**Kick-off: driverless reach truck**

Warehouse operators and system integrators have asked us for a reach truck that fetches, carries and racks pallets without a driver. They will order it from our catalogue and run it among people on foot, on level concrete, indoors and dry. Plan for 300 a year.

What it has to do:
- Lift 1,500 kg at a 500 mm load centre to 3,000 mm, in 35 s or less.
- Pick up and set down closed-bottomed pallets on the floor, including pallets wider than the truck. Only the forks may go under the load.
- Take hook-on forks to ISO 2328 class 2, in several settings from 500 mm or less to 1,150 mm or more between centres.
- Correct a pallet's place by 70 mm to either side without driving again.
- Lean the load at least 3° back and 1.5° forward.
- Travel at 1.3 m/s or more when empty.

What it has to fit:
- In travel: at most 2.9 m long over the forks and 1.75 m wide, and able to pass a doorway 2.7 m high.
- At most 3.0 t with its battery and no load, for the customers' floors.
- The customers' charging dock. Its two contacts press from the truck's left, centred 344 and 440 mm above the floor, and give 70 A at 24 V. The truck should work for an hour between visits.

Safety: ISO 3691-4 applies. One person must be able to cut the drive power by hand, without tools.

We are industrial truck builders. Two limits of our shop matter here. We have no press for large panels, and our long welded frames come out of the jigs with up to ±0.9 mm of scatter across their width. Heavy units go in by overhead crane, so leave a way for the hook.

## Design

**Where the load hangs**

The hard case is a closed pallet on the floor. The legs can't go under it, so the fork heels have to come down ahead of the load wheels. I measure y from the front of the body toward the fork tips. With the load axle at y 1,690 and 220 mm wheels, the tyres end at 1,800. I put the fork face at 1,920, so the load's centre is at 2,420, which is 730 mm beyond the axle: 1,500 × 0.73 = 1,095 kg m of tipping moment.

If the mast stayed there, the truck would measure 3,100 mm from bumper to fork tips, and the limit is 2,900. So the load has to come in for travel. A scissor between a fixed mast and the forks would do that, but it puts the extra reach on the mast. The payload's moment on the rails would be 14.7 kN × 1.40 m = 20.6 kN m, against 12.7 kN m if the mast itself moves. I move the mast, by 535 mm. Drawn in, the truck is 2,565 mm long and the load's centre is only 195 mm ahead of the axle.

The battery is lithium iron phosphate, because it has to take short charges at a dock. It weighs 85 kg, too little to balance the load. Eight steel slabs of 50 mm under it and five small ones in the nose add about 670 kg. I estimate the truck's righting moment with the mast out at 1,900 kg m, still to be tested. That is 1.7 times the load's. It leaves (1,900 − 1,095) / 1.44 = 560 kg on the drive end, of which two sprung casters take 30 kg each.

**The price of a wide fork frame**

Forks set up to 1,320 mm between centres need a frame wider than the legs. With the mast in, frame and load hang over the leg tips, where the right-hand sensor box stands 594 mm high. The safety controller therefore lets the mast in only with the side shift centred and the forks raised 700 mm or more. Their undersides are then at 750. Below that height the forks move only with the mast right out. So the truck travels with its forks up, and the doorway has to be judged in that state.

**Mast and lift**

A single-stage mast would have to be over 3 m tall at all times. Two nested stages with chains double the stroke: rams of 1,500 mm give 3,000 at the forks. The lowered mast is 2,075 mm high, and 2,425 with the forks at travel height.

The rails are 125 × 50 channels with 18 mm walls, in S355. Each has a section modulus of about 100,000 mm³, so the payload's 12.7 kN m, shared by two, gives 64 MPa.

I estimate the carriage, frame and forks at 384 kg and the inner mast at 200 kg. The rams then push 2 × 1,884 + 200 = 3,970 kg, or 39 kN. Two 50 mm bores have 3,927 mm², so that takes 99 bar. The lift relief at 125 bar allows 49 kN. The pump's 11.8 L/min moves the rams at 50 mm/s, and full lift takes 30 s. The rams stand outside the rails and leave the middle open for chains, hoses and cable.

For tilt I compare a pivot at the forks with tilting the whole mast. A pivot at the forks makes the carriage deeper, and every 50 mm costs 75 kg m of stability. I tilt the mast, on 50 mm trunnions in bronze bushes at the top of the reach carriage. The trade-off is that 2° forward at full lift carries the forks some 75 mm further out, and the load's centre more. Payload, carriage and mast ask for about 16.4 kN m about the trunnions when upright, and about 18 at full lift, tilted forward. Two 40 mm cylinders, 770 mm below, give 28 kN m at 145 bar.

**Reach rollers and crooked frames**

The reach carriage rides on four combined rollers in the legs' channels, 480 mm apart. The payload alone puts 14.7 × 1.426 / 0.48 = 44 kN on the front pair. With the mast's own weight I estimate 28 kN a roller. These front rollers bear on a screwed-in strip of 450 HB wear steel, which can be renewed.

Our frames scatter by ±0.9 mm, and the rollers always join two of them, so the room across can shrink by 2 × 0.9 = 1.8 mm. Each side roller, in the mast and fork carriage too, has 0.6 mm to its rail's web, 1.2 across, and the worst pairs would jam. Before release the rollers' seats must be set back to leave at least 0.9 mm a side, and the eccentrics must be able to take up what is left, which can then reach 3.6 mm across.

Rolling drag is below 3 kN. The 50/30 reach cylinder pulls 18 kN and pushes 28 kN at 145 bar. It pushes right under an arm of the foot brace, which leads the thrust into the cheek.

**Side shift**

The fork frame slides on two 60 mm chromed bars, 320 mm apart, in PTFE-lined bushes. The payload's moment presses each bar with 14.7 × 0.642 / 0.32 = 29 kN. With all weights the bushes carry about 72 kN, and at a friction of 0.17 that takes 12 kN to shift. The 50/25 cylinder gives 21 kN in its weaker direction.

**Drive and steering**

A 3 kW motor at 2,240 rpm and a 17.96:1 gearbox turn a 230 mm wheel: 1.5 m/s. The rated 215 N m at the wheel is 1.9 kN. Rolling drag of the laden truck, 4,200 kg at 2%, is 0.8 kN. With the mast out, 500 kg on the wheel grips with about 2.9 kN at a friction of 0.6. Tilted forward at full lift I estimate 390 kg and 2.3 kN, still above the rated force.

The motor stands upright on the drive plate and doesn't turn with the steering, so its leads never twist. Turning the wheel on the spot under 1,700 kg takes about 0.6 × 16.7 kN × 25 mm = 250 N m. The steering gearmotor gives 400 N m through a 17-tooth pinion and a 97-tooth ring.

**How it is made**

At 300 a year almost all of the structure is laser-cut plate and sawn section in S355, welded. Bores that share a pin, bar or axle are bored in line after welding. Without a panel press, hood and deck are vacuum formed from ABS with a 5 mm skin and 3° of draft. The tank is rotationally moulded, and the console is injection moulded for its bosses and screen frame. Cylinders, gearbox, motors, rollers, chains and forged forks are bought.

**Power, hoses and people**

Traction, pump and steering draw up to 300 A together, through a 325 A fuse and a 400 A contactor. The battery plug is right behind a door in the right flank that opens with a paddle latch, so one hand cuts the drive power. The control supply has its own outlet, switched by the key.

Three laser scanners, a pressure-sensitive bumper, two stop buttons on the deck and one on the pendant go to a safety controller. It opens the contactor, switches off the inverters' torque and alone feeds the brake.

The side-shift hoses and the mast cable roll in a loop under the battery, climb the mast and pass over a large pulley to the carriage. The tilt hoses share the loop. Their clamps have open grooves under screwed caps, so a hose is laid in and doesn't have to be threaded through them.

**Assembly and service**

The welded chassis gets its wheels first, then the drive unit from below. The hook can't reach there, so how to lower the chassis over it is still to be worked out. Tank, valves, panel and motors follow, then slabs and battery by crane. The reach carriage is lowered over rollers already lying in the legs, and its flanged pins are slid in. The mast is craned onto the cheeks and its caps are bolted down. Fork carriage and inner mast, frame and forks come next, and the covers last. With hood and deck off, the battery lifts straight out between post and rear wall.

**Check against the brief**

- 1,500 kg to 3,000 mm: met in height and lifting force. The fork tops reach 3,090, and the relief allows 49 kN where 39 are needed. Stability is to be tested. The welded frames' strength and fatigue have to be calculated first, then tested.
- Lift time: 30 s by pump flow, 35 allowed, met; to be confirmed with the load on.
- Closed pallets on the floor: met, with the mast right out. The fork face is then 120 mm ahead of the load tyres.
- Forks: ISO 2328 class 2 bars, with five settings from 440 to 1,320 mm between centres (asked: 500 to 1,150), met.
- Side shift ±80 mm (asked: 70), tilt 4° back and 2° forward (asked: 3° and 1.5°): met.
- Speed: 1.5 m/s empty (asked: 1.3), met. With the mast out the controller holds it to 0.3 m/s.
- Length 2,565 mm (limit 2,900), width 1,569 over the backrest's bolts (1,750), travel height 2,425 (2,700): met.
- Mass: 2,700 kg (limit 3,000), met.
- Dock: contacts at 344 and 440 mm, for 70 A at 24 V, met. The battery holds 6.5 kWh, about two hours at an assumed 3 kW; to be tested.
- Cutting the drive power without tools: met, by the plug behind the paddle latch.
- ISO 3691-4: not shown yet. Performance levels, stopping distances and scanner fields have to be worked out, then the truck is to be tested.

Weak spots that stay open: at full forward tilt the lowered fork bar clears the load tyres by only 4 mm, and by about 2 laden. The tilt pistons bottom there to keep that gap. It must grow before release: stopping the forward tilt at 1.5° would add about 7.5 mm. The fork carriage's rollers, 380 mm apart, run on the bare S355 rails with no hard strip. I estimate 18 kN a roller and a contact pressure of about 740 MPa, which is high for this steel, so the mast needs hard strips or harder rails before release, and wear there is to be tested. The load wheels carry (4,200 − 560) / 2 = 1,820 kg each with the load out. I estimate 2,030 at worst, tilted and shifted, against a rating of 2,100. A margin of 3% is too thin for an estimate: final weights must confirm it, or the wheels need a higher-rated tread.

design.py (build123d, millimetres) builds the pieces and their assembly, and ends with product, the parts list, where each made piece names the folder of its shop programs. Its other words: bodies: what moves as one, the first standing still; joins: how the copies of a body hold; joints: a tree, each at 0 in the pose drawn; stops: copies that meet at the end of a range; loops: pins that close a linkage; couples: gears, screws, belts and cables; followers: pushed along until they touch; rolls: how it runs on the floor; cables: drawn only; order: each copy with the way it comes from, and how far; show: about six seconds of the product at work; along: threaded on before the wire is fixed; carries: the load of its use; yearly: how many are made in a year; spec: the ratings, loads, sizes and flows of such a product; drives: what moves each axis; tools: tool points with their payload; unit: two parts of one bought reducer or screw; harnesses: wires and cables with their ends, holds and runs, cut to length. Part 1 of 7:

FILE: design.py
"""Driverless reach truck, 1500 kg to 3000 mm, with a tilting two-stage mast and a wide side-shifting fork frame.

x runs across the truck, y toward the fork tips, z up. The plates of a weldment share the truck's datum (skirt front, centre line,
floor; mast out and lowered), as on a welding drawing. Turned and bought pieces stand on their own origin.
Of a pair, copy 1 is the left one.
"""
import functools
import math

from build123d import *


# Axes
REACH = 535
LIFT = 1500  # stroke of the rams; the chains double it
RAISED = 820
TILT = (-2, 4)  # forward, back
SHIFT = 80
STEER = 90
SCANNER_RISE = 160
CLEAR_LIFT = 700  # of the forks: a pallet then passes 45 over the right tip box, even tilted forward

# Plate thicknesses
SHEET, LIGHT, WALL, PLATE, THICK, HEAVY = 3, 8, 12, 20, 25, 40

# Body
BODY_X = 445
INSIDE_X = BODY_X - WALL
SKIRT_R, SKIRT_Z = 200, (60, 260)
WALL_EDGE = [(957, 210), (922, 770, 1200), (852, 1023, 40), (610, 1088, 1300), (255, 1088, 90), (234, 660, 3000), (234, SKIRT_Z[1], 32)]
COVER_X, COVER_GAP, COVER_NOTCH = 160, 2, (160, 28)
COVER_SCREWS = [(x, z) for x in (-139, 139) for z in (81, 237)]
FRONT_POST_X = (115, 235)
BOLLARD_AT = (333, 1011)
SPIGOT = 25  # drilled hole that locates a welded stud
FLOOR_Y = (395, 760)
BULKHEAD_Y, BULKHEAD_Z = 480, (230, 1060)
REAR_Y = 752  # the lift hose hangs between this wall and the reach carriage
REAR_EDGE = [(REAR_Y - LIGHT / 2, BULKHEAD_Z[0]), (REAR_Y - LIGHT / 2, 815), (818, 910), (818, 1029)]
ELBOW_AT, ELBOW_OUT, ELBOW_NOSE, ELBOW_THREAD, ELBOW_STEM = (325, 970), 18, 40, 18, 24
LEAK_WAY, LEAK_HOLE, WALL_CLAMP_AT = (220, 950), 13, (60, 780)
SLAB, SLABS, SLAB_X, SLAB_Y, SLAB_EYES = 50, 8, 425, (505, REAR_Y - LIGHT - 5), 400
SLAB_WELL = (-365, 660)  # corner of the way for the charging leads
NOSE_EDGE = [(-260, 55, 20), (135, 55, 10), (135, 120, 10), (-105, 120, 15), (-105, 170, 10), (-260, 170, 10)]  # more counterweight, ahead of the drive wheel
NOSE_SLABS, NOSE_RODS = 5, [(-190, 110), (90, 88)]
NOSE_ROD_LONG = THICK + NOSE_SLABS * SLAB + 25
BATTERY, BATTERY_Y, BATTERY_FOOT, BATTERY_EYE = (600, 210, 310), 632, 6, 30  # it lifts straight out between post shelf and rear wall
TIE_RODS = [(x, BATTERY_Y) for x in (-345, 345)]
SHELF_TOP = BULKHEAD_Z[0] + PLATE
TIE_ROD_LONG = PLATE + SLABS * SLAB + 35
BATTERY_Z = SHELF_TOP + SLABS * SLAB
BATTERY_POLES = {"plus": (-250, 46), "minus": (-250, 90)}  # for the charging plate
PLUG, PLUG_AT, PLUG_NOSE, PLUG_PITCH = (44, 88, 80), (-42, 155), 30, 36  # battery connector DIN 43589, 320 A, right behind the door
CHARGE_AT, CHARGE_SIZE, CHARGE_STRIP, CHARGE_PITCH = (752, 392), (350, 186, 20), (246, 44), 96
CHARGE_SCREWS, CHARGE_LEAD_Y = (-100, 100), 700
DOCK_SENSORS = [(826, 262), (694, 262)]
DOOR_Y, DOOR_Z, DOOR_R, DOOR_GAP = (504, 700), (270, 912), 10, 1.5
DOOR_STOP, DOOR_HOOK, HOOK_T = (170, 12), 120, 2
LATCH_Z, LATCH, LATCH_SCREWS = 847, (92, 120, 2), [(x, y) for x in (-39, 39) for y in (-50, 50)]
LATCH_PAN, LATCH_THROW = ((-31, 31), (-42, 46)), 14

# Hood and deck: one skin, parted at the seam
SKIN = 5
HOOD_X, HOOD_FLAT, HOOD_SIDE_Y, HOOD_DRAFT = INSIDE_X - 1, 225, 215, 3
HOOD_ROWS = [(200, 3), (360, -1), (520, 11), (680, 32), (840, 62), (1000, 108), (1160, 190)]  # height, front
CROWN_Y, CROWN_Z, CROWN_R, SHOULDER_R = 400, 1128, 1550, 42
SEAM_Y, DECK_END, DECK_Z = (333, 337), 838, 1030
RECESS_Z, RECESS_X, RECESS_DEEP, RECESS_R, RECESS_END = 440, (208, 262), 18, 40, 505
HOOD_SCREWS = [(x, 331) for x in (-148, 148)]
RIB_X, RIB_SCREW_Z, PEG_Z = 280, 1044, 1095
STOP_AT = (349, 381)

# Legs and load wheels
RAIL, RAIL_WALL = (125, 50), 18
TRACK, TRACK_END = (RAIL[1] - RAIL_WALL, 5), 20  # a hard strip in each leg bears the reach rollers' 28 kN
LEG_RAIL = (RAIL[0] + TRACK[1], RAIL[1])
LEG_X, LEG_Y, LEG_Z = 460, (FLOOR_Y[0], 1530), (210 - LEG_RAIL[0], 210)
LEG_IN = LEG_X - RAIL[1]
LEG_MID = sum(LEG_Z) / 2
TRACK_Z, ROLLER_Z = LEG_Z[0] + RAIL_WALL, LEG_MID + TRACK[1] / 2
LEG_SKIN, LEG_SIDE_R = 10, 3000
LEG_SIDE = [(500, LEG_Y[1]), (500, 640), (450, 255)]
LEG_GAP, LEG_SOLE_Y = LEG_SIDE[0][0] - LEG_SKIN / 2 - LEG_X, 840
# A load wheel bears 1350 kg in laden travel, and 2030 at most, creeping with the rated load reached out, tilted forward and shifted to its side
AXLE_Y, LOAD_WHEEL, LOAD_HUB, LOAD_WIDE, AXLE = 1690, 220, 190, 100, 35
AXLE_Z = LOAD_WHEEL / 2
AXLE_HEAD, AXLE_FLATS = (45, 5), 36
GUARD_X, GUARD_Z, GUARD_END, GUARD_R, WHEEL_PLATE_T = (LEG_IN, 547), 226, 1700, 36, 15
WHEEL_X, AXLE_SHOULDER = sum(GUARD_X) / 2, GUARD_X[0] - 0.4
WHEEL_BEARING = (AXLE, 72, 17)  # 6207
HUB_CAP, HUB_CAP_T, HUB_CAP_PCD = 125, 8, 100
CAP_POCKET, CAP_POCKET_R = (AXLE_HEAD[0] + 5, AXLE_FLATS + 0.3, AXLE_HEAD[1] + 0.5), 6
TIP_BOX, TIP_AT, TIP_HIGH, TIP_WALL = [(110, 90), (90, 140)], [(-470, 1650), (490, 1630)], (130, 350), 4
TIP_Z = GUARD_Z + WALL
TIP_SCREWS = [(x, 15) for x in (-20, 20)]
TIP_LEAD, TIP_HOLE = (22, 55), 18
TIP_LUG, TIP_LUG_HOLES = 20, (22, 127)
POD_X, POD_Y, POD_Z, POD_T = (GUARD_X[1], 695), (1540, 1620, 1778), (90, 235), 5
POD_EDGE = [(563, POD_Y[0]), (605, POD_Y[0]), (POD_X[1], 1660), (POD_X[1], 1745), (662, POD_Y[2]), (590, POD_Y[2])]
POD_SKIRT, POD_LUG_HOLES = 53, (12, 42)  # the skirt ends over the scanner's window
POD_SCANNER, POD_TURN = (650, 1728), 125  # its blind quarter faces the load wheel: the field runs from the right leg's side round to the forks
POD_SCREWS = [(1565, 125), (1600, 125)]

# Bumper and corner scanner
BUMPER_X, BUMPER_Y, BUMPER_R, BUMPER_Z, BUMPER_T, EDGE = 530, (-80, 765), (280, 80), (43, 83), 6, 30  # the tighter corner goes round the scanner
BUMPER_LUG, BUMPER_LUG_HOLES = (70, 72), [(x, -50) for x in (-18, 18)]
EDGE_LEAD = (-300, 51)
CORNER = (BODY_X - SKIRT_R, SKIRT_R)
VISOR_Z, VISOR_OUT, VISOR_HALF = 190, 290, 120
LINER_HALF, LINER_HOLE, SCANNER_PLUG_Z = 56, 22, -18
LINER_Y = -math.sqrt((SKIRT_R - WALL) ** 2 - LINER_HALF ** 2)
SCANNER, SCANNER_OUT, SCANNER_SCREWS = (60, 60, 86), 245, [(0, -18), (0, 18)]

# Drive and steering
STEER_Y, DRIVE_WHEEL, DRIVE_WIDE, GEAR_RATIO = 250, 230, 100, 17.96
GEARBOX_X = DRIVE_WIDE / 2 + 4
HELICAL_RATIO, HELICAL_Z, HELICAL_D, BEVEL_X = 2.4, 244, (42, 99), GEARBOX_X + 17
DRIVE_Z = (355, 380)
MODULE, RING_TEETH, PINION_TEETH, BACKLASH = 3, 97, 17, 0.2
PINION_X = -MODULE * (RING_TEETH + PINION_TEETH) / 2
RING_Z, RING_BORE, PINION_WIDE = (290, 315), 130, 29
SLEW_D, SLEW_RACE, SLEW_HIGH, SLEW_PCD = 280, 200, 35, (165, 250)
DOWEL, DOWEL_LONG = 12, 30
MOTOR_D, MOTOR_HIGH, MOTOR_PCD, MOTOR_PILOT, MOTOR_EAR = 180, 280, 212, 110, 14
TRACTION_STUDS, PUMP_STUDS = 200, 255  # height of the terminals on each motor
SHAFT, KEY = 20, (6, 6, 20)  # DIN 6885
BRAKE_D, BRAKE_HIGH, BRAKE_PCD = 148, 55, 132
WHEEL_PCD, WHEEL_WEB = 80, (GEARBOX_X - 27, GEARBOX_X - 15)
STEER_PCD, STEER_PILOT, STEER_BODY = 130, 60, [(104, 90), (96, 140), (104, 25), (60, 25)]
# Each castor's soft spring is set to 30 kg, and its stop takes the truck's lean. The drive wheel keeps the rest: 500 kg with the rated load reached out,
# 390 with it tilted forward at full lift, where its 2.3 kN of grip still pass the rated drive force, and 1700 at most
CASTER_AT, CASTER_WHEEL, CASTER_WIDE, CASTER_TRAIL, CASTER_HIGH, CASTER_PAD = (315, 240), 130, 55, 35, 190, 130
CASTER_SCREWS = [(x, y) for x in (-50, 50) for y in (-50, 50)]

# Oil supply
PUMP_AT, PUMP_Z, PUMP_STAND, PUMP_MOTOR_D, PUMP_PCD = (270, 170), 520, (170, 210), 150, 180
TANK, TANK_AT, TANK_WALL = (220, 200, 280), (300, 380), 4  # 10.5 litres, filled with 9.7; the cylinders draw 6.4, and leave 55 over the strainer
TANK_PORTS = {"filler": (33, -54), "return": (72, -61), "suction": (-26, -40)}
STRAINER, SUCTION_BORE, SUCTION_HOSE, SUCTION_THREAD, SUCTION_NOSE, SUCTION_UP = 60, 19, 27, 27, 36, 28
STRAP_X, BAND_HOLES = 225, 244
PUMP_PORT, SUCTION_Y = (36, -60), 76
VALVE_AT, VALVE, PORT_PITCH = (340, 725), (140, 100, 90), 30
VALVE_SCREWS, GAUGE_PORT = [(-40, -40), (20, 40)], (-45, 72)
GAUGE_D, GAUGE_PITCH = 13.157, 1.337  # G1/4

# Reach carriage
ROLLER, ROLLER_RACE, ROLLER_BORE, ROLLER_WIDE, ROLLER_LONG, ROLLER_GAP = 88.4, 62, 45, 30, 31.8, 4
ROLLER_PLAY = 0.6  # from each side roller to its rail's web: room for the weldments' scatter, which the eccentrics then take up
ROLLER_SETBACK = ROLLER_LONG + ROLLER_PLAY + RAIL_WALL - RAIL[1]  # of a roller's seat from the rail's open side
BUFFER, REAR_BUFFER = 12, 40
CHEEK_X = 365
FRONT_ROLLER_Y = LEG_Y[1] - BUFFER - ROLLER / 2
REACH_ROLLERS = [(y, ROLLER_Z) for y in (FRONT_ROLLER_Y - 480, FRONT_ROLLER_Y)]
ROLLER_PIN, ROLLER_PIN_PCD, ROLLER_FLANGE = 55, 76, 10
TRUNNION_Y, TRUNNION_Z = 1447, 945
BUSH, BUSH_FLANGE = (50, 60, HEAVY), 4
CAP_HALF, CAP_HIGH, CAP_BOLT = 70, 50, 51
WINDOW_Y = REAR_Y + REAR_BUFFER + REACH
WINDOW_TOP, WINDOW_X, WINDOW_Z, FOOT_Z, ARCH_Z = 807, 290, (260, 622), (95, 225), 125
CHEEK_EDGE = [(945, FOOT_Z[0], 20), (1528, FOOT_Z[0], 20), (1528, 205, 15), (1488, 228, 30), (TRUNNION_Y + CAP_HALF, 900), (TRUNNION_Y + CAP_HALF, TRUNNION_Z),
              (TRUNNION_Y - CAP_HALF, TRUNNION_Z), (TRUNNION_Y - CAP_HALF, 900, 3), (TRUNNION_Y - CAP_HALF - 11, 900, 5), (WINDOW_Y - 4, WINDOW_TOP + 4, 20), (WINDOW_Y - 4, FOOT_Z[1], 40), (945, FOOT_Z[1], 4)]
CLAMP_T, CLAMP_CAP, CLAMP_PITCH, CLAMP_GRIP = 15, 4, 13, 0.94  # the cap squeezes a hose to this share of its diameter
THICK_HOSE, THIN_HOSE, LEAK_HOSE, MAST_CABLE = 16, 9.5, 8, 6
TIE_HIGH = 8  # from the foot of a clamp or tie mount to the middle of what it holds
LOOP_X, LOOP_Y, LOOP_Z = -45, (725, 1065), (LEG_Z[0] + TIE_HIGH, FOOT_Z[1] - PLATE - TIE_HIGH)  # the two ends of the hose loop under the battery
ENCODER_AT = (-180, 640, LEG_Z[0] + 45)
RATING_AT, RATING, RIVET, CHEEK_BOLLARD = (1442, 740), (104, 84), 3, (1442, 843)
RATING_RIVETS = [(u * (RATING[0] / 2 - 5), v * (RATING[1] / 2 - 5)) for u in (-1, 1) for v in (-1, 1)]
REAR_BUFFERS = [(x, 600) for x in (-330, 330)]

# Cylinders: bore, rod, stroke
REACH_RAM, TILT_RAM, SHIFT_RAM = (50, 30, REACH + 5), (40, 25, 81), (50, 25, 2 * SHIFT)  # the reach piston bottoms 2 or 3 after the buffers touch
DEAD_LENGTH, EYE_R, EYE_WIDE, PIN = 150, 22, 30, 20
TILT_DEAD_LENGTH = 164  # the tilt pistons bottom at both ends of the tilt, and so keep the lower fork bar off the load wheels
CYLINDER_PORTS, PORT_BOSS, PORT_DEEP = (55, 85), 16, 12
BANJO_EYES, BANJO_NOSE, TILT_ELBOW = (10, 28), 26, 32
LUG_T, LUG_OUT, LUG_R = 12, 30, 22
PIN_GRIP = EYE_WIDE + 0.8 + 2 * LUG_T
REACH_X, REACH_PINS = 175, (WALL + PLATE + LUG_OUT, WINDOW_Y - LIGHT - LUG_OUT)
THRUST_PAD, BRACE_X = 120, 95
TILT_X, TILT_PINS, TILT_Z = 290, (1160, 1432), FOOT_Z[1] - PLATE - LUG_OUT

# Mast
MAST_Y, OUTER_X, INNER_X = 1555, 340, 286
MAST_BACK, MAST_FRONT = MAST_Y - RAIL[0] / 2, MAST_Y + RAIL[0] / 2
OUTER_Z, INNER_Z = (70, 1975), (80, 2055)
TIE_Y, TIE_T, TIE_Z = (1400, 1465), 35, (TILT_Z + LUG_OUT, 1030, 1720)
SILL_HIGH = 45
SILL_RELIEF, SILL_RELIEF_X = (RAIL[1] + 2 * ROLLER_GAP, 3), INNER_X - RAIL[1] / 2  # the inner rails' feet come down behind the sill
MAST_ROLLERS = (115, 435)  # channel runs in channel, so both pairs ride on the inner mast, as far apart as full lift allows
RAM_X, RAM_Z, RAM_TUBE, RAM_BORE, RAM_ROD = 375, 275, 63, 50, 40
STRAP_HOLE, STRAP_WIDE = 53, 40
CROWN_EDGE, BAND_T, BAND_HIGH = [(400, 1610), (400, 1470), (330, 1405)], 10, 70
CROWN_BEAM_X, HANGER_HALF = 315, 28
CHAIN_X, CHAIN_D, SHEAVE_Y, SHEAVE_Z, SHEAVE_R, SHEAVE_WIDE = 185, 18, 1483, 1915, 57, 38
SHEAVE_BEARING, SHEAVE_GAP = (25, 62, 17), 4  # 6305
SHEAVE_PITCH = SHEAVE_WIDE + 2 * SHEAVE_GAP + WALL + 1
PULLEY_X, PULLEY_R = CHAIN_X - SHEAVE_PITCH, 93
HANGERS_X = [-CHAIN_X - SHEAVE_PITCH / 2, -CHAIN_X + SHEAVE_PITCH / 2, *(PULLEY_X + (k - 0.5) * SHEAVE_PITCH for k in range(3))]
ANCHOR_STEM, ANCHOR_HEAD = 110, 40
PIPE, PIPE_WALL, PIPE_R, PIPE_X, PIPE_Y, PORT_Z = 12, 1.5, 24, 416, (1425, 1604), 340
PIPE_CLAMP, PIPE_CLAMP_X, PIPE_CLAMP_HOLES = (30, 37, 13.5), 310, [(0, -10), (0, 10)]  # DIN 3015-1, size 1A
PIPE_Z = TIE_Z[1] + TIE_T + PIPE_CLAMP[2]
TEE_X, TEE, TEE_LEAK_Z, TEE_DRAIN = 185, (70, 50, 36), 29, (24, -6)
UNION_AT, UNION_HIGH = (262, TIE_Y[0] + PIPE / 2, 970), 27
TIE_NOTCH = 8  # lets the middle tie's hose clamp in, clear of the deck
LEAK_OUT, LEAK_Z, LEAK_TIES = 44, 1900, (1600, 1250)
GUSSET_X = (240, 280)
WIRE_AT, WIRE_DRUM_Y, WIRE_EYE = (-90, 1440), 1428, 19  # draw wire of the height encoder

# Fork carriage, frame and forks
SIDE_X = INNER_X - RAIL[1] - ROLLER_GAP - THICK
SIDE_BACK, SIDE_Z, CROSS_Y = 1520, (125, 545), 1700
CARRIAGE_ROLLERS = (125, 315, 505)
ANCHOR_Z = 230
GUIDES, GUIDE_BOSS, BUSH_X, SLIDER_X = [(1778, 175), (1778, 495)], 46, 145, 272  # fully shifted, the sliders pass between the wheel plates
GUIDE_BUSH = (60, 65, HEAVY)  # ISO 3547
KEEPER_HOLES = [(y, -46) for y in (-15, 15)]
SHIFT_Y, SHIFT_Z, SHIFT_SENSOR = CROSS_Y + PLATE + LIGHT + LUG_OUT, 335, 44
SHIFT_PINS = (SLIDER_X - LUG_OUT - DEAD_LENGTH - 3 * SHIFT, SLIDER_X - LUG_OUT)
BAR_Y, BAR_Z, BAR_HIGH, LIP = (1830, 1880), (132, 539), 80, (16, 13)  # ISO 2328 class 2: 407 over the lips
FRAME_X = 745
FORK, FORK_X, FORK_Z, FORK_TOP, FORK_TIP, HOOK_PLAY = (1070, 100, 40), 660, 50, 600, 24, 1.5
NOTCH, NOTCH_PITCH = 10, 110
NOTCHES = sorted(side * (FORK_X - k * NOTCH_PITCH) for side in (-1, 1) for k in range(5))
FORK_FACE = BAR_Y[1] + FORK[2]
FLANK_X, SHANK_Y, FLAP_Z = FORK_X - FORK[1] / 2, FORK_FACE - FORK[2] / 2, 205
FORK_NOSE_R, FORK_TAP = 40, 12
LEAD_BAR, LEAD_BAR_AT, LEAD_GROOVE, LEAD_UP = (890, 25, LIGHT), (FORK_FACE + 495, FORK_Z + FORK[2] - 13.5), 6, 7.5  # covers the tip sensor's lead
LEAD_BAR_HOLES = [(x, -5) for x in (-360, 0, 360)]  # at the blade's neutral fibre
LEAD_BAR_HOLE, LEAD_BAR_SINK = 5.8, (11, 3)  # ISO 273 coarse, counterbored: the sunk heads float to where the fork's maker has tapped
REST_Y, REST_TOP, REST_RAIL, REST_BARS, REST_PITCH = (1815, 1885), 1150, 700, 11, 128
REST_BOLTS = [(sum(BAR_Y) / 2, z) for z in (184, 224, 465, 505)]
FRAME_BOX_X, CAMERA_AT = 470, (64, 1050)
SLIDE_Z, BRACKET_HOLES = (220, 520), (30, 52)
FRAME_LOOP_Z, HOSE_HOLE_Z = 272, 420
SLIDE_FOOT = OUTER_Z[0] + SILL_HIGH - 150  # underside of the pallet scanner's bracket when it hangs free

# Post, console and head
POST_Z, POST_X, POST_Y, POST_BACK, POST_LIP = (1088, 1890), (107, 76), 335, (450, 405), 30
POST_SCREWS = [(x, y) for x in (-124, 124) for y in (350, 440)]
POST_WAY = ((-60, 60), (350, 430))
CONSOLE, CONSOLE_Y, CONSOLE_Z, CONSOLE_LEAN, CONSOLE_R = (360, 338), 252, 1368, 4, 30
CONSOLE_SCREWS = [(x, CONSOLE_Z + z) for x in (-152, 152) for z in (-141, 141)]
CONSOLE_WAY, CONSOLE_HOLE, CONSOLE_BOSS_Y, SHELL, DRAFT = 1290, 70, 277, 3, 1
SCREEN, SCREEN_UP, BEZEL, BUTTON_DOWN, BUTTON_PITCH, BUTTON = (246, 184), 30, 3, 129, 60, 22
SIDE_SOCKET, AERIAL_AT = (300, 1255), (305, 1310)
HEAD_X, HEAD_Y, HEAD_SEAM, HEAD_Z, HEAD_R = 175, (205, 475), 295, (POST_Z[1] + SHEET, 2002), 28
WING, WING_AT, WING_END, WING_LAMP = (70, 70), (410, 1945), 245, (0, -8)
GREEN_X, LID_BAR_X, RING_LIGHT_Y = 218, 135, 345
LID_SCREWS = [(x, y) for x in (-LID_BAR_X, LID_BAR_X) for y in (240, 440)]
FRONT_LAMPS = {"white": (-100, 1952), "blue": (15, 1968), "sounder": (108, 1945)}
STEM, STEM_HOLE = 16, 16.5  # lamps and sensors are held by a nut on an M16 x 1 stem
PENDANT_AT = (-150, 372, 1620)
PENDANT_GRIP, PENDANT_BOOT = 108, 85

# Electrical panel
PANEL_T = 8
PANEL_Y = BULKHEAD_Y - PANEL_T
PANEL_EDGE = [(-420, 430, 8), (170, 430, 8), (170, 780, 8), (420, 780, 8), (420, 1005, 8), (-420, 1005, 8)]
PANEL_SCREWS = [(-290, 450), (150, 450), (400, 800), (-290, 800)]
POLE_HIGH, PHASE_PITCH, BUSBAR = 70, 40, 5
STUD, POST_STUD = 16, 25  # a post's stud takes bar, lug, spring washer and nut
LUG_PALM, LUG_BARREL, LUG_LONG, SPRING_WASHER = (25, 4.5), 18, 42, 2
INVERTER_POLES = {"minus": (0, 75), "plus": (0, 35), "U": (-PHASE_PITCH, -70), "V": (0, -70), "W": (PHASE_PITCH, -70)}
INVERTER_X, INVERTER_Z, FUSE_BOX_X, CONTACTOR_X = (40, 205), 890, -75, 345
PLUS_Z, MINUS_Z = (INVERTER_Z + INVERTER_POLES[pole][1] for pole in ("plus", "minus"))
MINUS_POST_X = 295
SHIELD_X, SHIELD_Z, SHIELD_OUT, SHIELD_T, SHIELD_SCREWS = (-120, 235, 408), (903, 996), 100, 2, [(-110, 925), (122, 895), (398, 945)]
BOARD, BOARD_T, STANDOFF = (120, 90), 1.6, 10
BOARD_HOLES = [(x, y) for x in (-55, 55) for y in (-40, 40)]
BOARD_SOCKETS = {"J1": (-44, 30), "J2": (14, 36)}

LEFT, RIGHT, AHEAD, BEHIND, DOWN, UP = (-1, 0, 0), (1, 0, 0), (0, -1, 0), (0, 1, 0), (0, 0, -1), (0, 0, 1)  # ahead: the hood's end
SIDES = (-1, 1)

# Cased units: width, length, height over the mounting face; and their M12 sockets
EAR, SOCKET_HIGH = 3, 8
CASES = {"Safety controller": (100, 130, 105), "Computer": (160, 130, 70), "Fuse box": (50, 130, 60), "Inverter": (140, 200, 60), "Contactor": (70, 70, 60),
         "Steering controller": (120, 110, 50), "Converter": (100, 160, 50), "Bus hub": (130, 36, 24), "Draw wire encoder": (56, 56, 70), "Height encoder": (80, 80, 80),
         "Inclinometer": (40, 36, 20), "Fork tip sensor": (50, 24, 16), "Flap switch": (150, 36, 60), "Load camera": (100, 100, 70)}
SOCKETS = {
    "Safety controller": {**{name: ((30 * (k % 3 - 1), -65, 25 + 30 * (k // 3)), AHEAD) for k, name in enumerate(("left tip", "right tip", "pod", "corner", "reach", "supply", "bumper", "angle", "mast"))},
                          "rear dock": ((-36, 65, 30), BEHIND), "front dock": ((-6, 65, 30), BEHIND),
                          **{name: ((30 * (k % 3 - 1), 45 - 30 * (k // 3), 105), UP)
                             for k, name in enumerate(("right stop", "coil", "pump off", "left stop", "pressure", "pendant", "brake", "traction off", "bus", "speed"))}},
    "Computer": {"supply": ((-20, -65, 30), AHEAD), "battery": ((-45, 35, 70), UP), "safety": ((-45, -45, 70), UP), "bus": ((50, -45, 70), UP),
                 "display": ((50, 45, 70), UP), "head": ((20, 25, 70), UP), "camera": ((-10, 5, 70), UP)},
    "Fuse box": {"steering": ((12, -65, 22), AHEAD), "converter": ((-12, -65, 45), AHEAD), "valves": ((14, -65, 49), AHEAD), "control": ((0, -35, 60), UP)},
    "Battery": {**{name: ((30 * k - 250, -70, BATTERY[2]), UP) for k, name in enumerate(("bus", "control", "key"))},
                "plate pilot": ((-BATTERY[0] / 2, 0, 230), LEFT)},
    "Inverter": {"in": ((-50, -5, 60), UP), "out": ((50, -5, 60), UP), "torque off": ((-18, -25, 60), UP), "encoder": ((18, -5, 60), UP)},
    "Contactor": {"coil": ((0, -22, 60), UP)},
    "Steering controller": {"supply": ((-5, 55, 22), BEHIND), "in": ((35, 55, 22), BEHIND), "out": ((40, -55, 25), AHEAD), "motor": ((-40, -55, 25), AHEAD), "encoder": ((-5, -55, 25), AHEAD)},
    "Converter": {name: ((x, 80, 30), BEHIND) for name, x in (("in", 35), ("computer", 5), ("safety", -30))},
    "Bus hub": {name: ((32 * k - 48, 0, 24), UP) for k, name in enumerate("abcd")},
    "Draw wire encoder": {"bus": ((0, 0, 70), UP)},
    "Height encoder": {"bus": ((0, 0, 80), UP)},
    "Pressure sensor": {"bus": ((0, 0, 30), UP)},
    "Steering motor": {"angle": ((-29, 0, 268), LEFT)},
    "Shift barrel": {"bus": ((0, CROSS_Y - SHIFT_Y, SHIFT_SENSOR), AHEAD)},
    "Inclinometer": {"bus": ((0, 0, 20), UP)},
    "Flap switch": {"bus": ((75, 0, 36), RIGHT)},
    "Load camera": {"bus": ((0, -50, 35), AHEAD)},
    "Scanner": {"bus": ((0, 30, SCANNER_PLUG_Z), BEHIND)},
    "Frame box": {name: ((30 * k - 45, 35, 32), AHEAD) for k, name in enumerate(("bus in", "flap", "tip", "bus out"))},
}

# Standard parts
CLEAR = {3: 3.4, 4: 4.5, 5: 5.5, 6: 6.6, 8: 9, 10: 11, 12: 13.5, 16: 17.5, 20: 22}
PITCH = {3: 0.5, 4: 0.7, 5: 0.8, 6: 1, 8: 1.25, 10: 1.5, 12: 1.75, 16: 2, 20: 2.5, 24: 3}
CAP_HEAD = {3: 5.5, 4: 7, 5: 8.5, 6: 10, 8: 13, 10: 16, 12: 18}
BUTTON_HEAD = {3: 5.7, 4: 7.6, 5: 9.5, 6: 10.5, 8: 14}
HEXAGON = {8: (13, 5.3, 6.8), 12: (18, 7.5, 10.8), 16: (24, 10, 14.8), 20: (30, 12.5, 18), 24: (36, 15, 21.5)}  # across flats, head, nut
CIRCLIP = {20: 19, 25: 23.9}  # DIN 471: shaft, groove
CLIP_T, GROOVE = 1.2, 1.3
TIGHT = 0.012  # M7 seat for a turning outer ring
ROLLER_FIT = 0.02  # m6 seat for a combined roller's standing inner ring
CLINCH, PANEL_NUT = 6.4, {16: (19, 2.5), 18: (24, 6), 22: (27, 3)}  # hole for an M5 clinch nut; across flats, thickness
SLEEVE, COLLAR = {6: 9.5, 8: 11.5}, 1  # steel sleeves take the screws' force in plastic
GREASE_NIPPLE_D = 6  # thread, major diameter
GREASE_NIPPLE_DEEP = 5.5  # length of the thread
GREASE_NIPPLE_AF = 7  # hexagon, across flats
GREASE_NIPPLE_BODY = 3  # height of the hexagon
GREASE_NIPPLE_ANGLE = 0  # the head's lean from the thread's axis
GREASE_NIPPLE_Z = 3  # height at which the head's axis leaves the thread's
GREASE_NIPPLE_OUT = 0  # along the head's axis to its foot
GREASE_NIPPLE_HEAD = 6.5  # diameter of the head's bead, which the coupler grips

CUT, KEEP = Mode.SUBTRACT, Mode.INTERSECT


# ---------------------------------------------------------------- features, used inside BuildPart

def about(size, middle=0):
    return middle - size / 2, middle + size / 2


def beyond(start, size):
    return start, start + size


def seat(at, way=UP, across=None):
    """A place whose z points along way."""
    return Plane(origin=at, x_dir=across or (BEHIND if way[0] else RIGHT), z_dir=way).location


def circle_of(count, pcd, first=0, centre=(0, 0)):
    turns = [math.radians(first + 360 * k / count) for k in range(count)]
    return [(centre[0] + pcd / 2 * math.cos(a), centre[1] + pcd / 2 * math.sin(a)) for a in turns]


def mirrored(half):
    """The corners of a right half, followed by those of the left."""
    return [*half, *((-u, *rest) for u, *rest in reversed(half))]


def outline(corners):
    """A sketch through corners (u, v) or (u, v, radius)."""
    with BuildSketch() as sketch:
        Polygon(*(corner[:2] for corner in corners), align=None)
        for u, v, *radius in corners:
            if radius and radius[0]:
                fillet(sketch.vertices().sort_by_distance((u, v, 0))[0], radius[0])
    return sketch.sketch


def oblong(u, v, radius=0):
    return outline([(u[0], v[0], radius), (u[1], v[0], radius), (u[1], v[1], radius), (u[0], v[1], radius)])


def hexagon(flats):
    return outline(circle_of(6, flats / math.cos(math.pi / 6)))


def strip(line, thick, radius):
    """The section of bent sheet about its middle line, with one inner radius or one for each bend."""
    radii = (0, *(radius if isinstance(radius, tuple) else [radius] * (len(line) - 2)), 0)
    spots = [Vector(*spot) for spot in line]
    ways = [(b - a).normalized() for a, b in zip(spots, spots[1:])]
    flanks = {1: [], -1: []}
    for spot, before, after, inner in zip(spots, ways[:1] + ways, ways + ways[-1:], radii):
        mitre = Vector(0, 0, 1).cross(before + after) / (1 + before.dot(after))
        turn = before.cross(after).Z
        for side, corners in flanks.items():
            corner = spot + mitre * (side * thick / 2)
            corners.append((corner.X, corner.Y, inner and inner + thick * (turn * side < 0)))
    return outline(flanks[-1] + flanks[1][::-1])


def prism(axis, sketch, span, mode=Mode.ADD):
    """Extrudes a sketch over span along "x", "y" or "z"; it is drawn in the other two, in their order."""
    plane, way = {"x": (Plane.YZ.offset(span[0]), RIGHT), "y": (Plane.XZ.offset(-span[0]), BEHIND), "z": (Plane.XY.offset(span[0]), UP)}[axis]
    extrude(plane * sketch, amount=span[1] - span[0], dir=way, mode=mode)


def block(x, y, z, mode=Mode.ADD):
    with Locations((x[0], y[0], z[0])):
        Box(x[1] - x[0], y[1] - y[0], z[1] - z[0], align=Align.MIN, mode=mode)


def bosses(axis, spots, d, span, mode=Mode.ADD):
    middle = sum(span) / 2
    places = [{"x": ((middle, u, v), RIGHT), "y": ((u, middle, v), BEHIND), "z": ((u, v, middle), UP)}[axis] for u, v in spots]
    with Locations(*(seat(*place) for place in places)):
        Cylinder(d / 2, span[1] - span[0], mode=mode)


def holes(axis, spots, d, span):
    bosses(axis, spots, d, span, CUT)


def disc(d, span, mode=Mode.ADD):
    bosses("z", [(0, 0)], d, span, mode)


def holes_under(seats, d, depth):
    with Locations(*seats):
        Cylinder(d / 2, depth, align=(Align.CENTER, Align.CENTER, Align.MAX), mode=CUT)


def turned(profile, mode=Mode.ADD):
    """Revolves corners (radius, z) about z."""
    revolve(Plane.XZ * outline(profile), Axis.Z, mode=mode)


def shaft(start, steps, lead=1):
    """Steps (diameter, length) upward from start, with a lead-in at both ends."""
    profile, z = [], start
    for d, length in steps:
        profile += [(d / 2, z), (d / 2, z + length)]
        z += length
    first, last = profile[0][0], profile[-1][0]
    turned([(0, start), (first - lead, start), (first, start + lead), *profile[1:-1], (last, z - lead), (last - lead, z), (0, z)])


def sleeve(bore, d, span, lead=0.5):
    (low, high), a, b = span, bore / 2, d / 2
    turned([(a + lead, low), (b - lead, low), (b, low + lead), (b, high - lead), (b - lead, high), (a + lead, high), (a, high - lead), (a, low + lead)])


def sockets(name):
    for at, way in SOCKETS.get(name, {}).values():
        with Locations(seat(at, way)):
            Cylinder(8, 2 * SOCKET_HIGH)


def case(name):
    """The housing of a bought unit on z = 0, with two screw ears and its sockets."""
    wide, long, high = CASES[name]
    prism("z", oblong(about(wide), about(long), 4), (0, high))
    for x, y in ear_spots(name):
        prism("z", oblong(about(20, x - math.copysign(3, x)), about(14, y), 3), (0, EAR))
    holes("z", ear_spots(name), CLEAR[5], (0, EAR))
    sockets(name)


def ear_spots(name):
    wide, long, _ = CASES[name]
    return [(side * (wide / 2 + 7), -side * long / 4 * (long > 100)) for side in SIDES]


def poles(spots, foot, high, stud=STUD):
    """M8 studs on insulated posts."""
    bosses("z", spots, 20, (foot, high))
    bosses("z", spots, 8, beyond(high, stud))


def stem(length=10):
    disc(STEM, (-length, 0))


# ---------------------------------------------------------------- places

DATUM = Location()
INNER, CARRIAGE = Pos(0, 0, RAISED), Pos(0, 0, 2 * RAISED)
DRIVE = Pos(0, STEER_Y, 0)
STEER_MOTOR = Pos(PINION_X, STEER_Y, DRIVE_Z[1])
MOTOR, PUMP = Pos(0, STEER_Y, DRIVE_Z[1]), Pos(*PUMP_AT, PUMP_Z)
CORNER_SEAT = Pos(-CORNER[0], CORNER[1], VISOR_Z) * Rot(0, 0, -45)
SCREEN_FACE = Pos(0, CONSOLE_Y, CONSOLE_Z) * Rot(90 - CONSOLE_LEAN, 0, 0)
SIDE_SEATS = [Pos(side * CONSOLE[0] / 2, POST_Y - SHEET, z) * Rot(0, 0, -side * DRAFT) * seat((0, y - POST_Y + SHEET, 0), (side, 0, 0), UP) for y, z in (SIDE_SOCKET, AERIAL_AT) for side in SIDES]
POST_HIGH = POST_Z[1] - POST_Z[0]
POST_REAR = seat((0, POST_BACK[0], POST_Z[0]), (0, POST_HIGH, POST_BACK[0] - POST_BACK[1]), LEFT)
SCANNERS = [CORNER_SEAT * Pos(0, -SCANNER_OUT, 0), Pos(*POD_SCANNER, POD_Z[1] - POD_T) * Rot(0, 0, POD_TURN),
            CARRIAGE * Pos(0, CROSS_Y - 28, SLIDE_FOOT) * Rot(0, 0, 90)]
BOARDS = [seat((95, PANEL_Y - STANDOFF, 520), AHEAD), Pos(0, 290, HEAD_Z[0] + STANDOFF)]


def pair(x, thick, frame=DATUM):
    """Left and right places of a plate that is drawn from x = 0 to its thickness."""
    return [frame * Pos(-x - thick, 0, 0), frame * Pos(x, 0, 0)]


def both(x, y=0, z=0, frame=DATUM):
    return [frame * Pos(side * x, y, z) for side in SIDES]


def outward(x, spots, frame=DATUM, way=1):
    """Places at (y, z) spots on both flanks, pointing away from the centre line, or toward it."""
    return [frame * seat((side * x, y, z), (side * way, 0, 0)) for side in SIDES for y, z in spots]


def upon(frames, spots, z=0, way=UP):
    return [frame * seat((x, y, z), way) for frame in frames for x, y in spots]


def along(frames, *levels):
    return [frame * Pos(0, 0, z) for frame in frames for z in levels]


def on_panel(x, z):
    return seat((x, PANEL_Y, z), AHEAD)


def under_tie(x, y=TIE_Y[1] - 30):
    return seat((x, y, TIE_Z[1]), DOWN)


def on_forks(y, z, across):
    return [CARRIAGE * seat((side * FLANK_X, y, z), (-side, 0, 0), across) for side in SIDES]


def on_tip(k, out, aside, run=DOWN):
    """A lug's seat on one face of a tip box: it hangs from the lid, or stands on the wheel guard."""
    x, y = (way * size / 2 if way else aside for way, size in zip(out, TIP_BOX[k]))
    return TIPS[k] * seat((x, y, TIP_HIGH[k] * (run == DOWN)), out, run)


UNITS = {"Safety controller": [on_panel(-350, 930)], "Computer": [on_panel(-200, 930)], "Fuse box": [on_panel(FUSE_BOX_X, PLUS_Z)],
         "Inverter": [on_panel(x, INVERTER_Z) for x in INVERTER_X], "Contactor": [on_panel(CONTACTOR_X, PLUS_Z - 15)],
         "Steering controller": [on_panel(-65, 640)], "Converter": [on_panel(-230, 595)],
         "Bus hub": [under_tie(90), CARRIAGE * seat((-115, CROSS_Y, 500), AHEAD)], "Inclinometer": [under_tie(-195)],
         "Draw wire encoder": [seat(ENCODER_AT, AHEAD)], "Height encoder": [under_tie(WIRE_AT[0], WIRE_DRUM_Y)],
         "Fork tip sensor": on_forks(FORK_FACE + FORK[0] - 90, LEAD_BAR_AT[1], BEHIND), "Flap switch": on_forks(SHANK_Y, FLAP_Z, UP),
         "Load camera": [CARRIAGE * seat((CAMERA_AT[0], REST_Y[0] + 15 - LIGHT, CAMERA_AT[1]), AHEAD)]}
PANEL_UNITS = ("Safety controller", "Computer", "Fuse box", "Inverter", "Contactor", "Steering controller", "Converter")


def ears(*names):
    return [place for name in names for place in upon(UNITS[name], ear_spots(name), EAR)]


# Each cylinder pin: its middle, its axis toward the head, and the way to the plate that carries its lugs
CLEVISES = [seat((REACH_X, REACH_PINS[0], ROLLER_Z), LEFT, AHEAD), seat((REACH_X, REACH_PINS[1], ROLLER_Z), LEFT, BEHIND),
            *(seat((side * TILT_X, y, TILT_Z), (-side, 0, 0), UP) for y in TILT_PINS for side in SIDES),
            CARRIAGE * seat((SHIFT_PINS[0], SHIFT_Y, SHIFT_Z), UP, AHEAD), CARRIAGE * seat((SHIFT_PINS[1], SHIFT_Y, SHIFT_Z), UP, RIGHT)]
REACH_BASE = seat((REACH_X, REACH_PINS[0], ROLLER_Z), BEHIND, LEFT)
TILT_BASES = [seat((side * TILT_X, TILT_PINS[0], TILT_Z), BEHIND, RIGHT) for side in SIDES]
BANJOS, TILT_ELBOWS = ([base * seat((0, TILT_RAM[0] / 2 + PORT_BOSS, z), BEHIND) for z in CYLINDER_PORTS] for base in TILT_BASES)
SHIFT_BASE = CARRIAGE * seat((SHIFT_PINS[0], SHIFT_Y, SHIFT_Z), RIGHT, DOWN)
WHEELS = outward(WHEEL_X, [(AXLE_Y, AXLE_Z)])
SHEAVES = [INNER * seat((x, SHEAVE_Y, SHEAVE_Z), RIGHT) for x in (-CHAIN_X, CHAIN_X, PULLEY_X)]
STUBS = [*outward(INNER_X, [(MAST_Y, z) for z in MAST_ROLLERS], INNER), *outward(SIDE_X + THICK, [(MAST_Y, z) for z in CARRIAGE_ROLLERS], CARRIAGE)]
ROLLERS = along([*outward(LEG_IN, REACH_ROLLERS), *along(STUBS, ROLLER_GAP)], -ROLLER_SETBACK)
ANCHOR_SEATS = [*((at, TIE_T) for at in both(CHAIN_X, SHEAVE_Y - SHEAVE_R, TIE_Z[2] + TIE_T)),
                *((at, THICK) for at in both(CHAIN_X, SHEAVE_Y + SHEAVE_R, ANCHOR_Z + THICK, CARRIAGE))]
BUMPER_LUGS = [*both(200, WALL, SKIRT_Z[0] - WALL), *(Pos(side * INSIDE_X, 340, SKIRT_Z[0] - WALL) * Rot(0, 0, 90 * side) for side in SIDES)]
TIPS = upon([DATUM], TIP_AT, TIP_Z)
TIP_BACKS = [at * Pos(0, -long / 2, 0) for at, (_, long) in zip(TIPS, TIP_BOX)]
TIP_TOPS = [at * Pos(0, 0, high + TIP_WALL) for at, high in zip(TIPS, TIP_HIGH)]
TIP_LUGS = [*(on_tip(k, BEHIND, -side * x) for k, side in enumerate(SIDES) for x in (0, 25)), on_tip(1, RIGHT, -34), on_tip(1, RIGHT, -34, UP), on_tip(1, BEHIND, -25, UP)]
TIP_STAY = on_tip(1, AHEAD, -25)
POD_LUGS = [seat((x + 12, y + out[1] * SHEET / 2, POD_Z[1] - POD_T), out, DOWN) for (x, y), out in ((POD_EDGE[0], AHEAD), (POD_EDGE[-1], BEHIND))]
DOCK_SEATS = [seat((-BODY_X, y, z), LEFT) for y, z in DOCK_SENSORS]
FRONT_SEATS = {name: seat((x, HEAD_Y[0], z), AHEAD, DOWN) for name, (x, z) in FRONT_LAMPS.items()}
WING_SEATS = [seat((side * (WING_END + SHEET), WING_AT[0] + WING_LAMP[0], WING_AT[1] + WING_LAMP[1]), (side, 0, 0), DOWN) for side in SIDES]
TURN_SEATS = [seat((side * GREEN_X, WING_AT[0] - WING[0] / 2, WING_AT[1]), AHEAD) for side in SIDES]
CAMERA_SEAT = Pos(0, RING_LIGHT_Y, HEAD_Z[1] + SHEET)
STEM_WALLS = [(SIDE_SEATS, SHELL), (DOCK_SEATS, WALL), (TIP_TOPS, TIP_WALL), ([*FRONT_SEATS.values(), *WING_SEATS, *TURN_SEATS, CAMERA_SEAT], SHEET)]
ELBOW_SEAT = seat((ELBOW_AT[0], REAR_EDGE[-1][0] + LIGHT / 2, ELBOW_AT[1]), BEHIND, LEFT)
UNION_SEAT = Pos(UNION_AT)
LATCH_SEAT = seat((BODY_X, sum(DOOR_Y) / 2, LATCH_Z), RIGHT)
DOOR_SILL = Pos(BODY_X - SHEET, sum(DOOR_Y) / 2, DOOR_Z[0])
BATTERY_SEAT = Pos(0, BATTERY_Y, BATTERY_Z)
PLUG_MOUTH = Pos((BATTERY[0] + PLUG[0]) / 2 + 4, *PLUG_AT)
TRACKS = both(LEG_IN + TRACK[0] / 2, sum(LEG_Y) / 2, TRACK_Z)
TRACK_SCREWS = [(0, y) for y in about(LEG_Y[1] - LEG_Y[0] - 2 * TRACK_END)]
RATING_SEATS = outward(CHEEK_X + HEAVY, [RATING_AT])
WIRE_EYES = [seat((ENCODER_AT[0], WINDOW_Y, ENCODER_AT[2]), AHEAD), INNER * seat((*WIRE_AT, INNER_Z[1] - HEAVY), DOWN)]
CHARGER = seat((-BODY_X, *CHARGE_AT), LEFT)
STOPS = [Pos(side * STOP_AT[0], CROWN_Y, CROWN_Z - CROWN_R) * Rot(math.degrees((CROWN_Y - STOP_AT[1]) / CROWN_R), 0, 0) * Pos(0, 0, CROWN_R + 0.15) for side in SIDES]
FRAME_BOXES = [CARRIAGE * seat((side * FRAME_BOX_X, BAR_Y[0], BAR_Z[1] + 30), AHEAD) for side in SIDES]
KEEPERS = [CARRIAGE * seat((side * (SLIDER_X + HEAVY), y, z), (side, 0, 0), (0, side * way, 0)) for side in SIDES for (y, z), way in zip(GUIDES, SIDES)]
LEAD_BARS = [CARRIAGE * seat((side * FLANK_X, *LEAD_BAR_AT), (-side, 0, 0), (0, -side, 0)) for side in SIDES]
FRAME_BOX_SCREWS = [(-25, -65), (25, -65)]
VALVE_SEAT = seat((VALVE_AT[0], BULKHEAD_Y, VALVE_AT[1]), AHEAD)
FUSE_SEAT = on_panel(CONTACTOR_X + 20, PLUS_Z + 60)
POSTS = [FUSE_SEAT, on_panel(MINUS_POST_X, MINUS_Z)]
BATTERY_LUGS = [at * Pos(0, 0, POLE_HIGH + BUSBAR) * Rot(0, 0, turn) for at, turn in zip(POSTS, (-25, 30))]
SHIELD_SEATS = [on_panel(x, z) for x, z in SHIELD_SCREWS]
TANK_SEAT = Pos(*TANK_AT, DRIVE_Z[1])
TEE_SEAT = Pos(TEE_X, PIPE_Y[0], TIE_Z[1] + TIE_T)
TEE_SCREWS = [(-22, 18), (22, 18)]
PIPE_CLAMPS = both(PIPE_CLAMP_X, PIPE_Y[0], PIPE_Z)
STRAP_SCREWS = [seat((x, BULKHEAD_Y - 2, DRIVE_Z[1] + z), AHEAD) for x, z in ((STRAP_X, TANK[2] + 22), *((x, TANK[2] / 2) for x in about(BAND_HOLES, TANK_AT[0])))]
BATTERY_STUDS = {name: BATTERY_SEAT * Pos(x, y, BATTERY[2] + 15) for name, (x, y) in BATTERY_POLES.items()}
PHASES = {"inverter": upon(UNITS["Inverter"], [INVERTER_POLES[phase] for phase in "UVW"], POLE_HIGH),
          "motor": [at * seat((k * PHASE_PITCH, d / 2 + 15, z), BEHIND) for at, d, z in ((MOTOR, MOTOR_D, TRACTION_STUDS), (PUMP, PUMP_MOTOR_D, PUMP_STUDS)) for k in (-1, 0, 1)]}
HOSE_END_Y, HOSE_END_Z = SHEAVE_Y + PULLEY_R + TIE_HIGH, 320
FLOOR_HOSE_X = 105
# Hose clamps: a grooved block and a steel cap. Groove 1 takes the mast cable, 0 and -1 the side shift hoses, -2 and -3 the tilt hoses
GROOVES = {"Loop clamp": {**dict.fromkeys(range(-3, 1), THIN_HOSE), 1: MAST_CABLE}, "Mast clamp": {-1: THIN_HOSE, 0: THIN_HOSE, 1: MAST_CABLE}, "Wall clamp": {-1: LEAK_HOSE, 1: THICK_HOSE}}
CLAMP_HIGH = {"Loop clamp": 12, "Mast clamp": 12, "Wall clamp": 18}
CLAMPS = {
    "Loop clamp": {"floor front": Pos(FLOOR_HOSE_X, FLOOR_Y[0] + 50, LEG_Z[0]), "floor rear": Pos(FLOOR_HOSE_X, LOOP_Y[0], LEG_Z[0]),
                   "loop foot": seat((LOOP_X, LOOP_Y[0], LEG_Z[0]), UP, LEFT), "loop head": seat((LOOP_X, LOOP_Y[1], FOOT_Z[1] - PLATE), DOWN, LEFT)},
    "Mast clamp": {**{f"window {n}": seat((x, WINDOW_Y + PLATE, z), BEHIND, way) for n, (x, z, way) in enumerate(((130, 222, UP), (327, 420, LEFT), (327, 660, LEFT)))},
                   **{name: seat((PULLEY_X, TIE_Y[0] + sunk, z + TIE_T / 2), AHEAD) for name, z, sunk in (("middle tie", TIE_Z[1], TIE_NOTCH), ("upper tie", TIE_Z[2], 0))},
                   "hose bracket": CARRIAGE * seat((PULLEY_X, HOSE_END_Y, HOSE_END_Z), AHEAD)},
    "Wall clamp": {"rear wall": seat((WALL_CLAMP_AT[0], REAR_Y, WALL_CLAMP_AT[1]), BEHIND)}}
CLAMP_SEATS = {name: (f"{piece}-{k}", place) for piece, places in CLAMPS.items() for k, (name, place) in enumerate(places.items(), 1)}


def clamp_spots(piece):
    return [(min(GROOVES[piece]) * CLAMP_PITCH - 14, 0), (CLAMP_PITCH + 14, 0)]


def clamp_caps(*pieces):
    return [at for piece in pieces for at in along(CLAMPS[piece].values(), CLAMP_HIGH[piece])]


def clamp_screws(*names):
    return [at for piece, places in CLAMPS.items() for name in places if name in names for at in upon([places[name]], clamp_spots(piece), CLAMP_HIGH[piece] + CLAMP_CAP)]


def clamp_holes(*names, home=DATUM):
    holes_under([home.inverse() * at for at in clamp_screws(*names)], 5, 32)

# Cable tie mounts: the copy each sticks to, its foot, the way it faces and the way the cable runs
LEDGE_X, LEDGE_TIES = LEG_IN + 13, (1380, 1190, 1000, 815, 450)
FRAME_BACK = BAR_Y[1] - PLATE
TIES = {
    **{f"{hand} leg {n}": (f"Leg rail-{k}", (side * LEDGE_X, y, LEG_Z[1]), UP, AHEAD) for hand, k, side in (("left", 1, -1), ("right", 2, 1)) for n, y in enumerate(LEDGE_TIES)},
    **{f"bulkhead {n}": ("Bulkhead-1", (x, BULKHEAD_Y, 320), AHEAD, LEFT) for n, x in enumerate((260, 0, -230))},
    **{f"shelf {n}": ("Post shelf-1", (x, POST_Y - 8, BULKHEAD_Z[1]), DOWN, LEFT) for n, x in enumerate((95, -95))},
    **{f"post {n}": ("Post-1", (-46, POST_Y + SHEET, z), BEHIND, UP) for n, z in enumerate((1170, 1480, 1790))},
    "wall": ("Left wall-1", (-INSIDE_X, 372, 600), RIGHT, UP),
    **{f"{name} dock {n}": ("Left wall-1", (-INSIDE_X, y - 60 * k, z), RIGHT, UP) for k, name in enumerate(("rear", "front")) for n, (y, z) in enumerate(((728, 600), (630, 900)))},
    "panel": ("Panel-1", (-152, PANEL_Y, 520), AHEAD, DOWN),
    "floor": ("Floor plate-1", (-122, LOOP_Y[0] - 70, LEG_Z[0]), UP, BEHIND),
    "carriage": ("Carriage plate-1", (-40, CROSS_Y + PLATE, 2 * RAISED + FRAME_LOOP_Z), BEHIND, RIGHT),
    **{f"frame {n}": ("Frame plate-1", (x, FRAME_BACK, 2 * RAISED + FRAME_LOOP_Z), AHEAD, LEFT) for n, x in enumerate((-40, -235))},
    **{f"link {n}": ("Frame plate-1", (x, FRAME_BACK, 2 * RAISED + 440), AHEAD, RIGHT) for n, x in enumerate((-235, 0, 235))},
    **{f"{hand} heel": (f"Fork-{k}", (side * FLANK_X, FORK_FACE - 5, 2 * RAISED + LEAD_BAR_AT[1] + LEAD_UP), (-side, 0, 0), AHEAD) for hand, k, side in (("left", 1, -1), ("right", 2, 1))},
    "backrest": ("Backrest rail-1", (280, REST_Y[0] + 25, 2 * RAISED + REST_RAIL - WALL / 2), DOWN, RIGHT),
    **{f"{hand} {name}": tie for hand, k, side in (("left", 1, -1), ("right", 2, 1)) for name, tie in (
        ("switch", (f"Flap switch-{k}", (side * (FLANK_X - CASES["Flap switch"][2]), SHANK_Y, 2 * RAISED + FLAP_Z), (-side, 0, 0), UP)),
        ("shank", (f"Fork-{k}", (side * FLANK_X, SHANK_Y, 2 * RAISED + 430), (-side, 0, 0), UP)),
        ("rail", ("Backrest rail-1", (side * (FLANK_X - TIE_HIGH - 2 * NOTCH_PITCH), sum(REST_Y) / 2, 2 * RAISED + REST_RAIL - WALL / 2), DOWN, AHEAD)))},
    "motor cap": ("Steering motor-1", (PINION_X, STEER_Y, DRIVE_Z[1] + sum(high for _, high in STEER_BODY)), UP, RIGHT),
    **{f"{hand} leak {n}": (f"Outer rail-{k}", (side * OUTER_X, MAST_BACK + 14, z), (side, 0, 0), DOWN) for hand, k, side in (("left", 1, -1), ("right", 2, 1)) for n, z in enumerate(LEAK_TIES)},
    "arch": ("Window plate-1", (0, WINDOW_Y + PLATE / 2, ARCH_Z), DOWN, RIGHT),
}


# ---------------------------------------------------------------- chassis

def side_wall():
    """The right flank, rolled round into the skirt."""
    with BuildPart() as wall:
        line = [(COVER_X + COVER_GAP, WALL / 2), (BODY_X - WALL / 2, WALL / 2), (BODY_X - WALL / 2, 1000)]
        prism("z", strip(line, WALL, SKIRT_R - WALL), (SKIRT_Z[0], CROWN_Z))
        prism("x", outline([(-1, SKIRT_Z[0]), (LEG_Y[0], SKIRT_Z[0]), (LEG_Y[0], LEG_Z[1]), *WALL_EDGE, (-1, SKIRT_Z[1])]), (0, BODY_X + 1), KEEP)
        holes("x", [BOLLARD_AT], SPIGOT, (INSIDE_X, BODY_X))
    return wall.part


def make_right_wall():
    with BuildPart() as wall:
        add(side_wall())
        prism("x", oblong(DOOR_Y, DOOR_Z, DOOR_R), (INSIDE_X, BODY_X), CUT)
    return wall.part


def make_left_wall():
    with BuildPart() as wall:
        add(side_wall().mirror(Plane.YZ))
        spoke = Pos(-CORNER[0], CORNER[1], 0) * Rot(0, 0, 210) * (Plane.XZ * oblong((SKIRT_R - 30, SKIRT_R + 10), (95, VISOR_Z - 2)))
        revolve(spoke, Axis((-CORNER[0], CORNER[1], 0), UP), 30, mode=CUT)  # recess behind the scanner
        holes("x", [(CHARGE_LEAD_Y, CHARGE_AT[1])], 64, (-BODY_X, -INSIDE_X))
        holes("x", [(CHARGE_AT[0] + y, CHARGE_AT[1]) for y in CHARGE_SCREWS], 8, (-BODY_X, -INSIDE_X))
        holes("x", DOCK_SENSORS, STEM_HOLE, (-BODY_X, -INSIDE_X))
    return wall.part


def make_front_post():
    """Carries the drive plate, the access cover and the hood's foot."""
    with BuildPart() as post:
        block(FRONT_POST_X, beyond(WALL, PLATE), (SKIRT_Z[0], DRIVE_Z[1]))
        holes("y", [spot for spot in COVER_SCREWS + HOOD_SCREWS if spot[0] > 0], 8, beyond(WALL, PLATE))
    return post.part


def make_post_gusset():
    with BuildPart() as gusset:  # takes the reach cylinder's thrust into the drive plate
        prism("x", outline([(0, 0), (0, -180), (25, -180, 10), (138, -20, 10), (138, 0)]), (0, PLATE))
    return gusset.part


def make_access_cover():
    with BuildPart() as cover:
        prism("y", oblong(about(2 * COVER_X), SKIRT_Z, 3), (0, WALL))
        prism("y", oblong(about(COVER_NOTCH[0]), about(2 * COVER_NOTCH[1], SKIRT_Z[0]), 8), (0, WALL), CUT)
        holes("y", COVER_SCREWS, CLEAR[8], (0, WALL))
    return cover.part
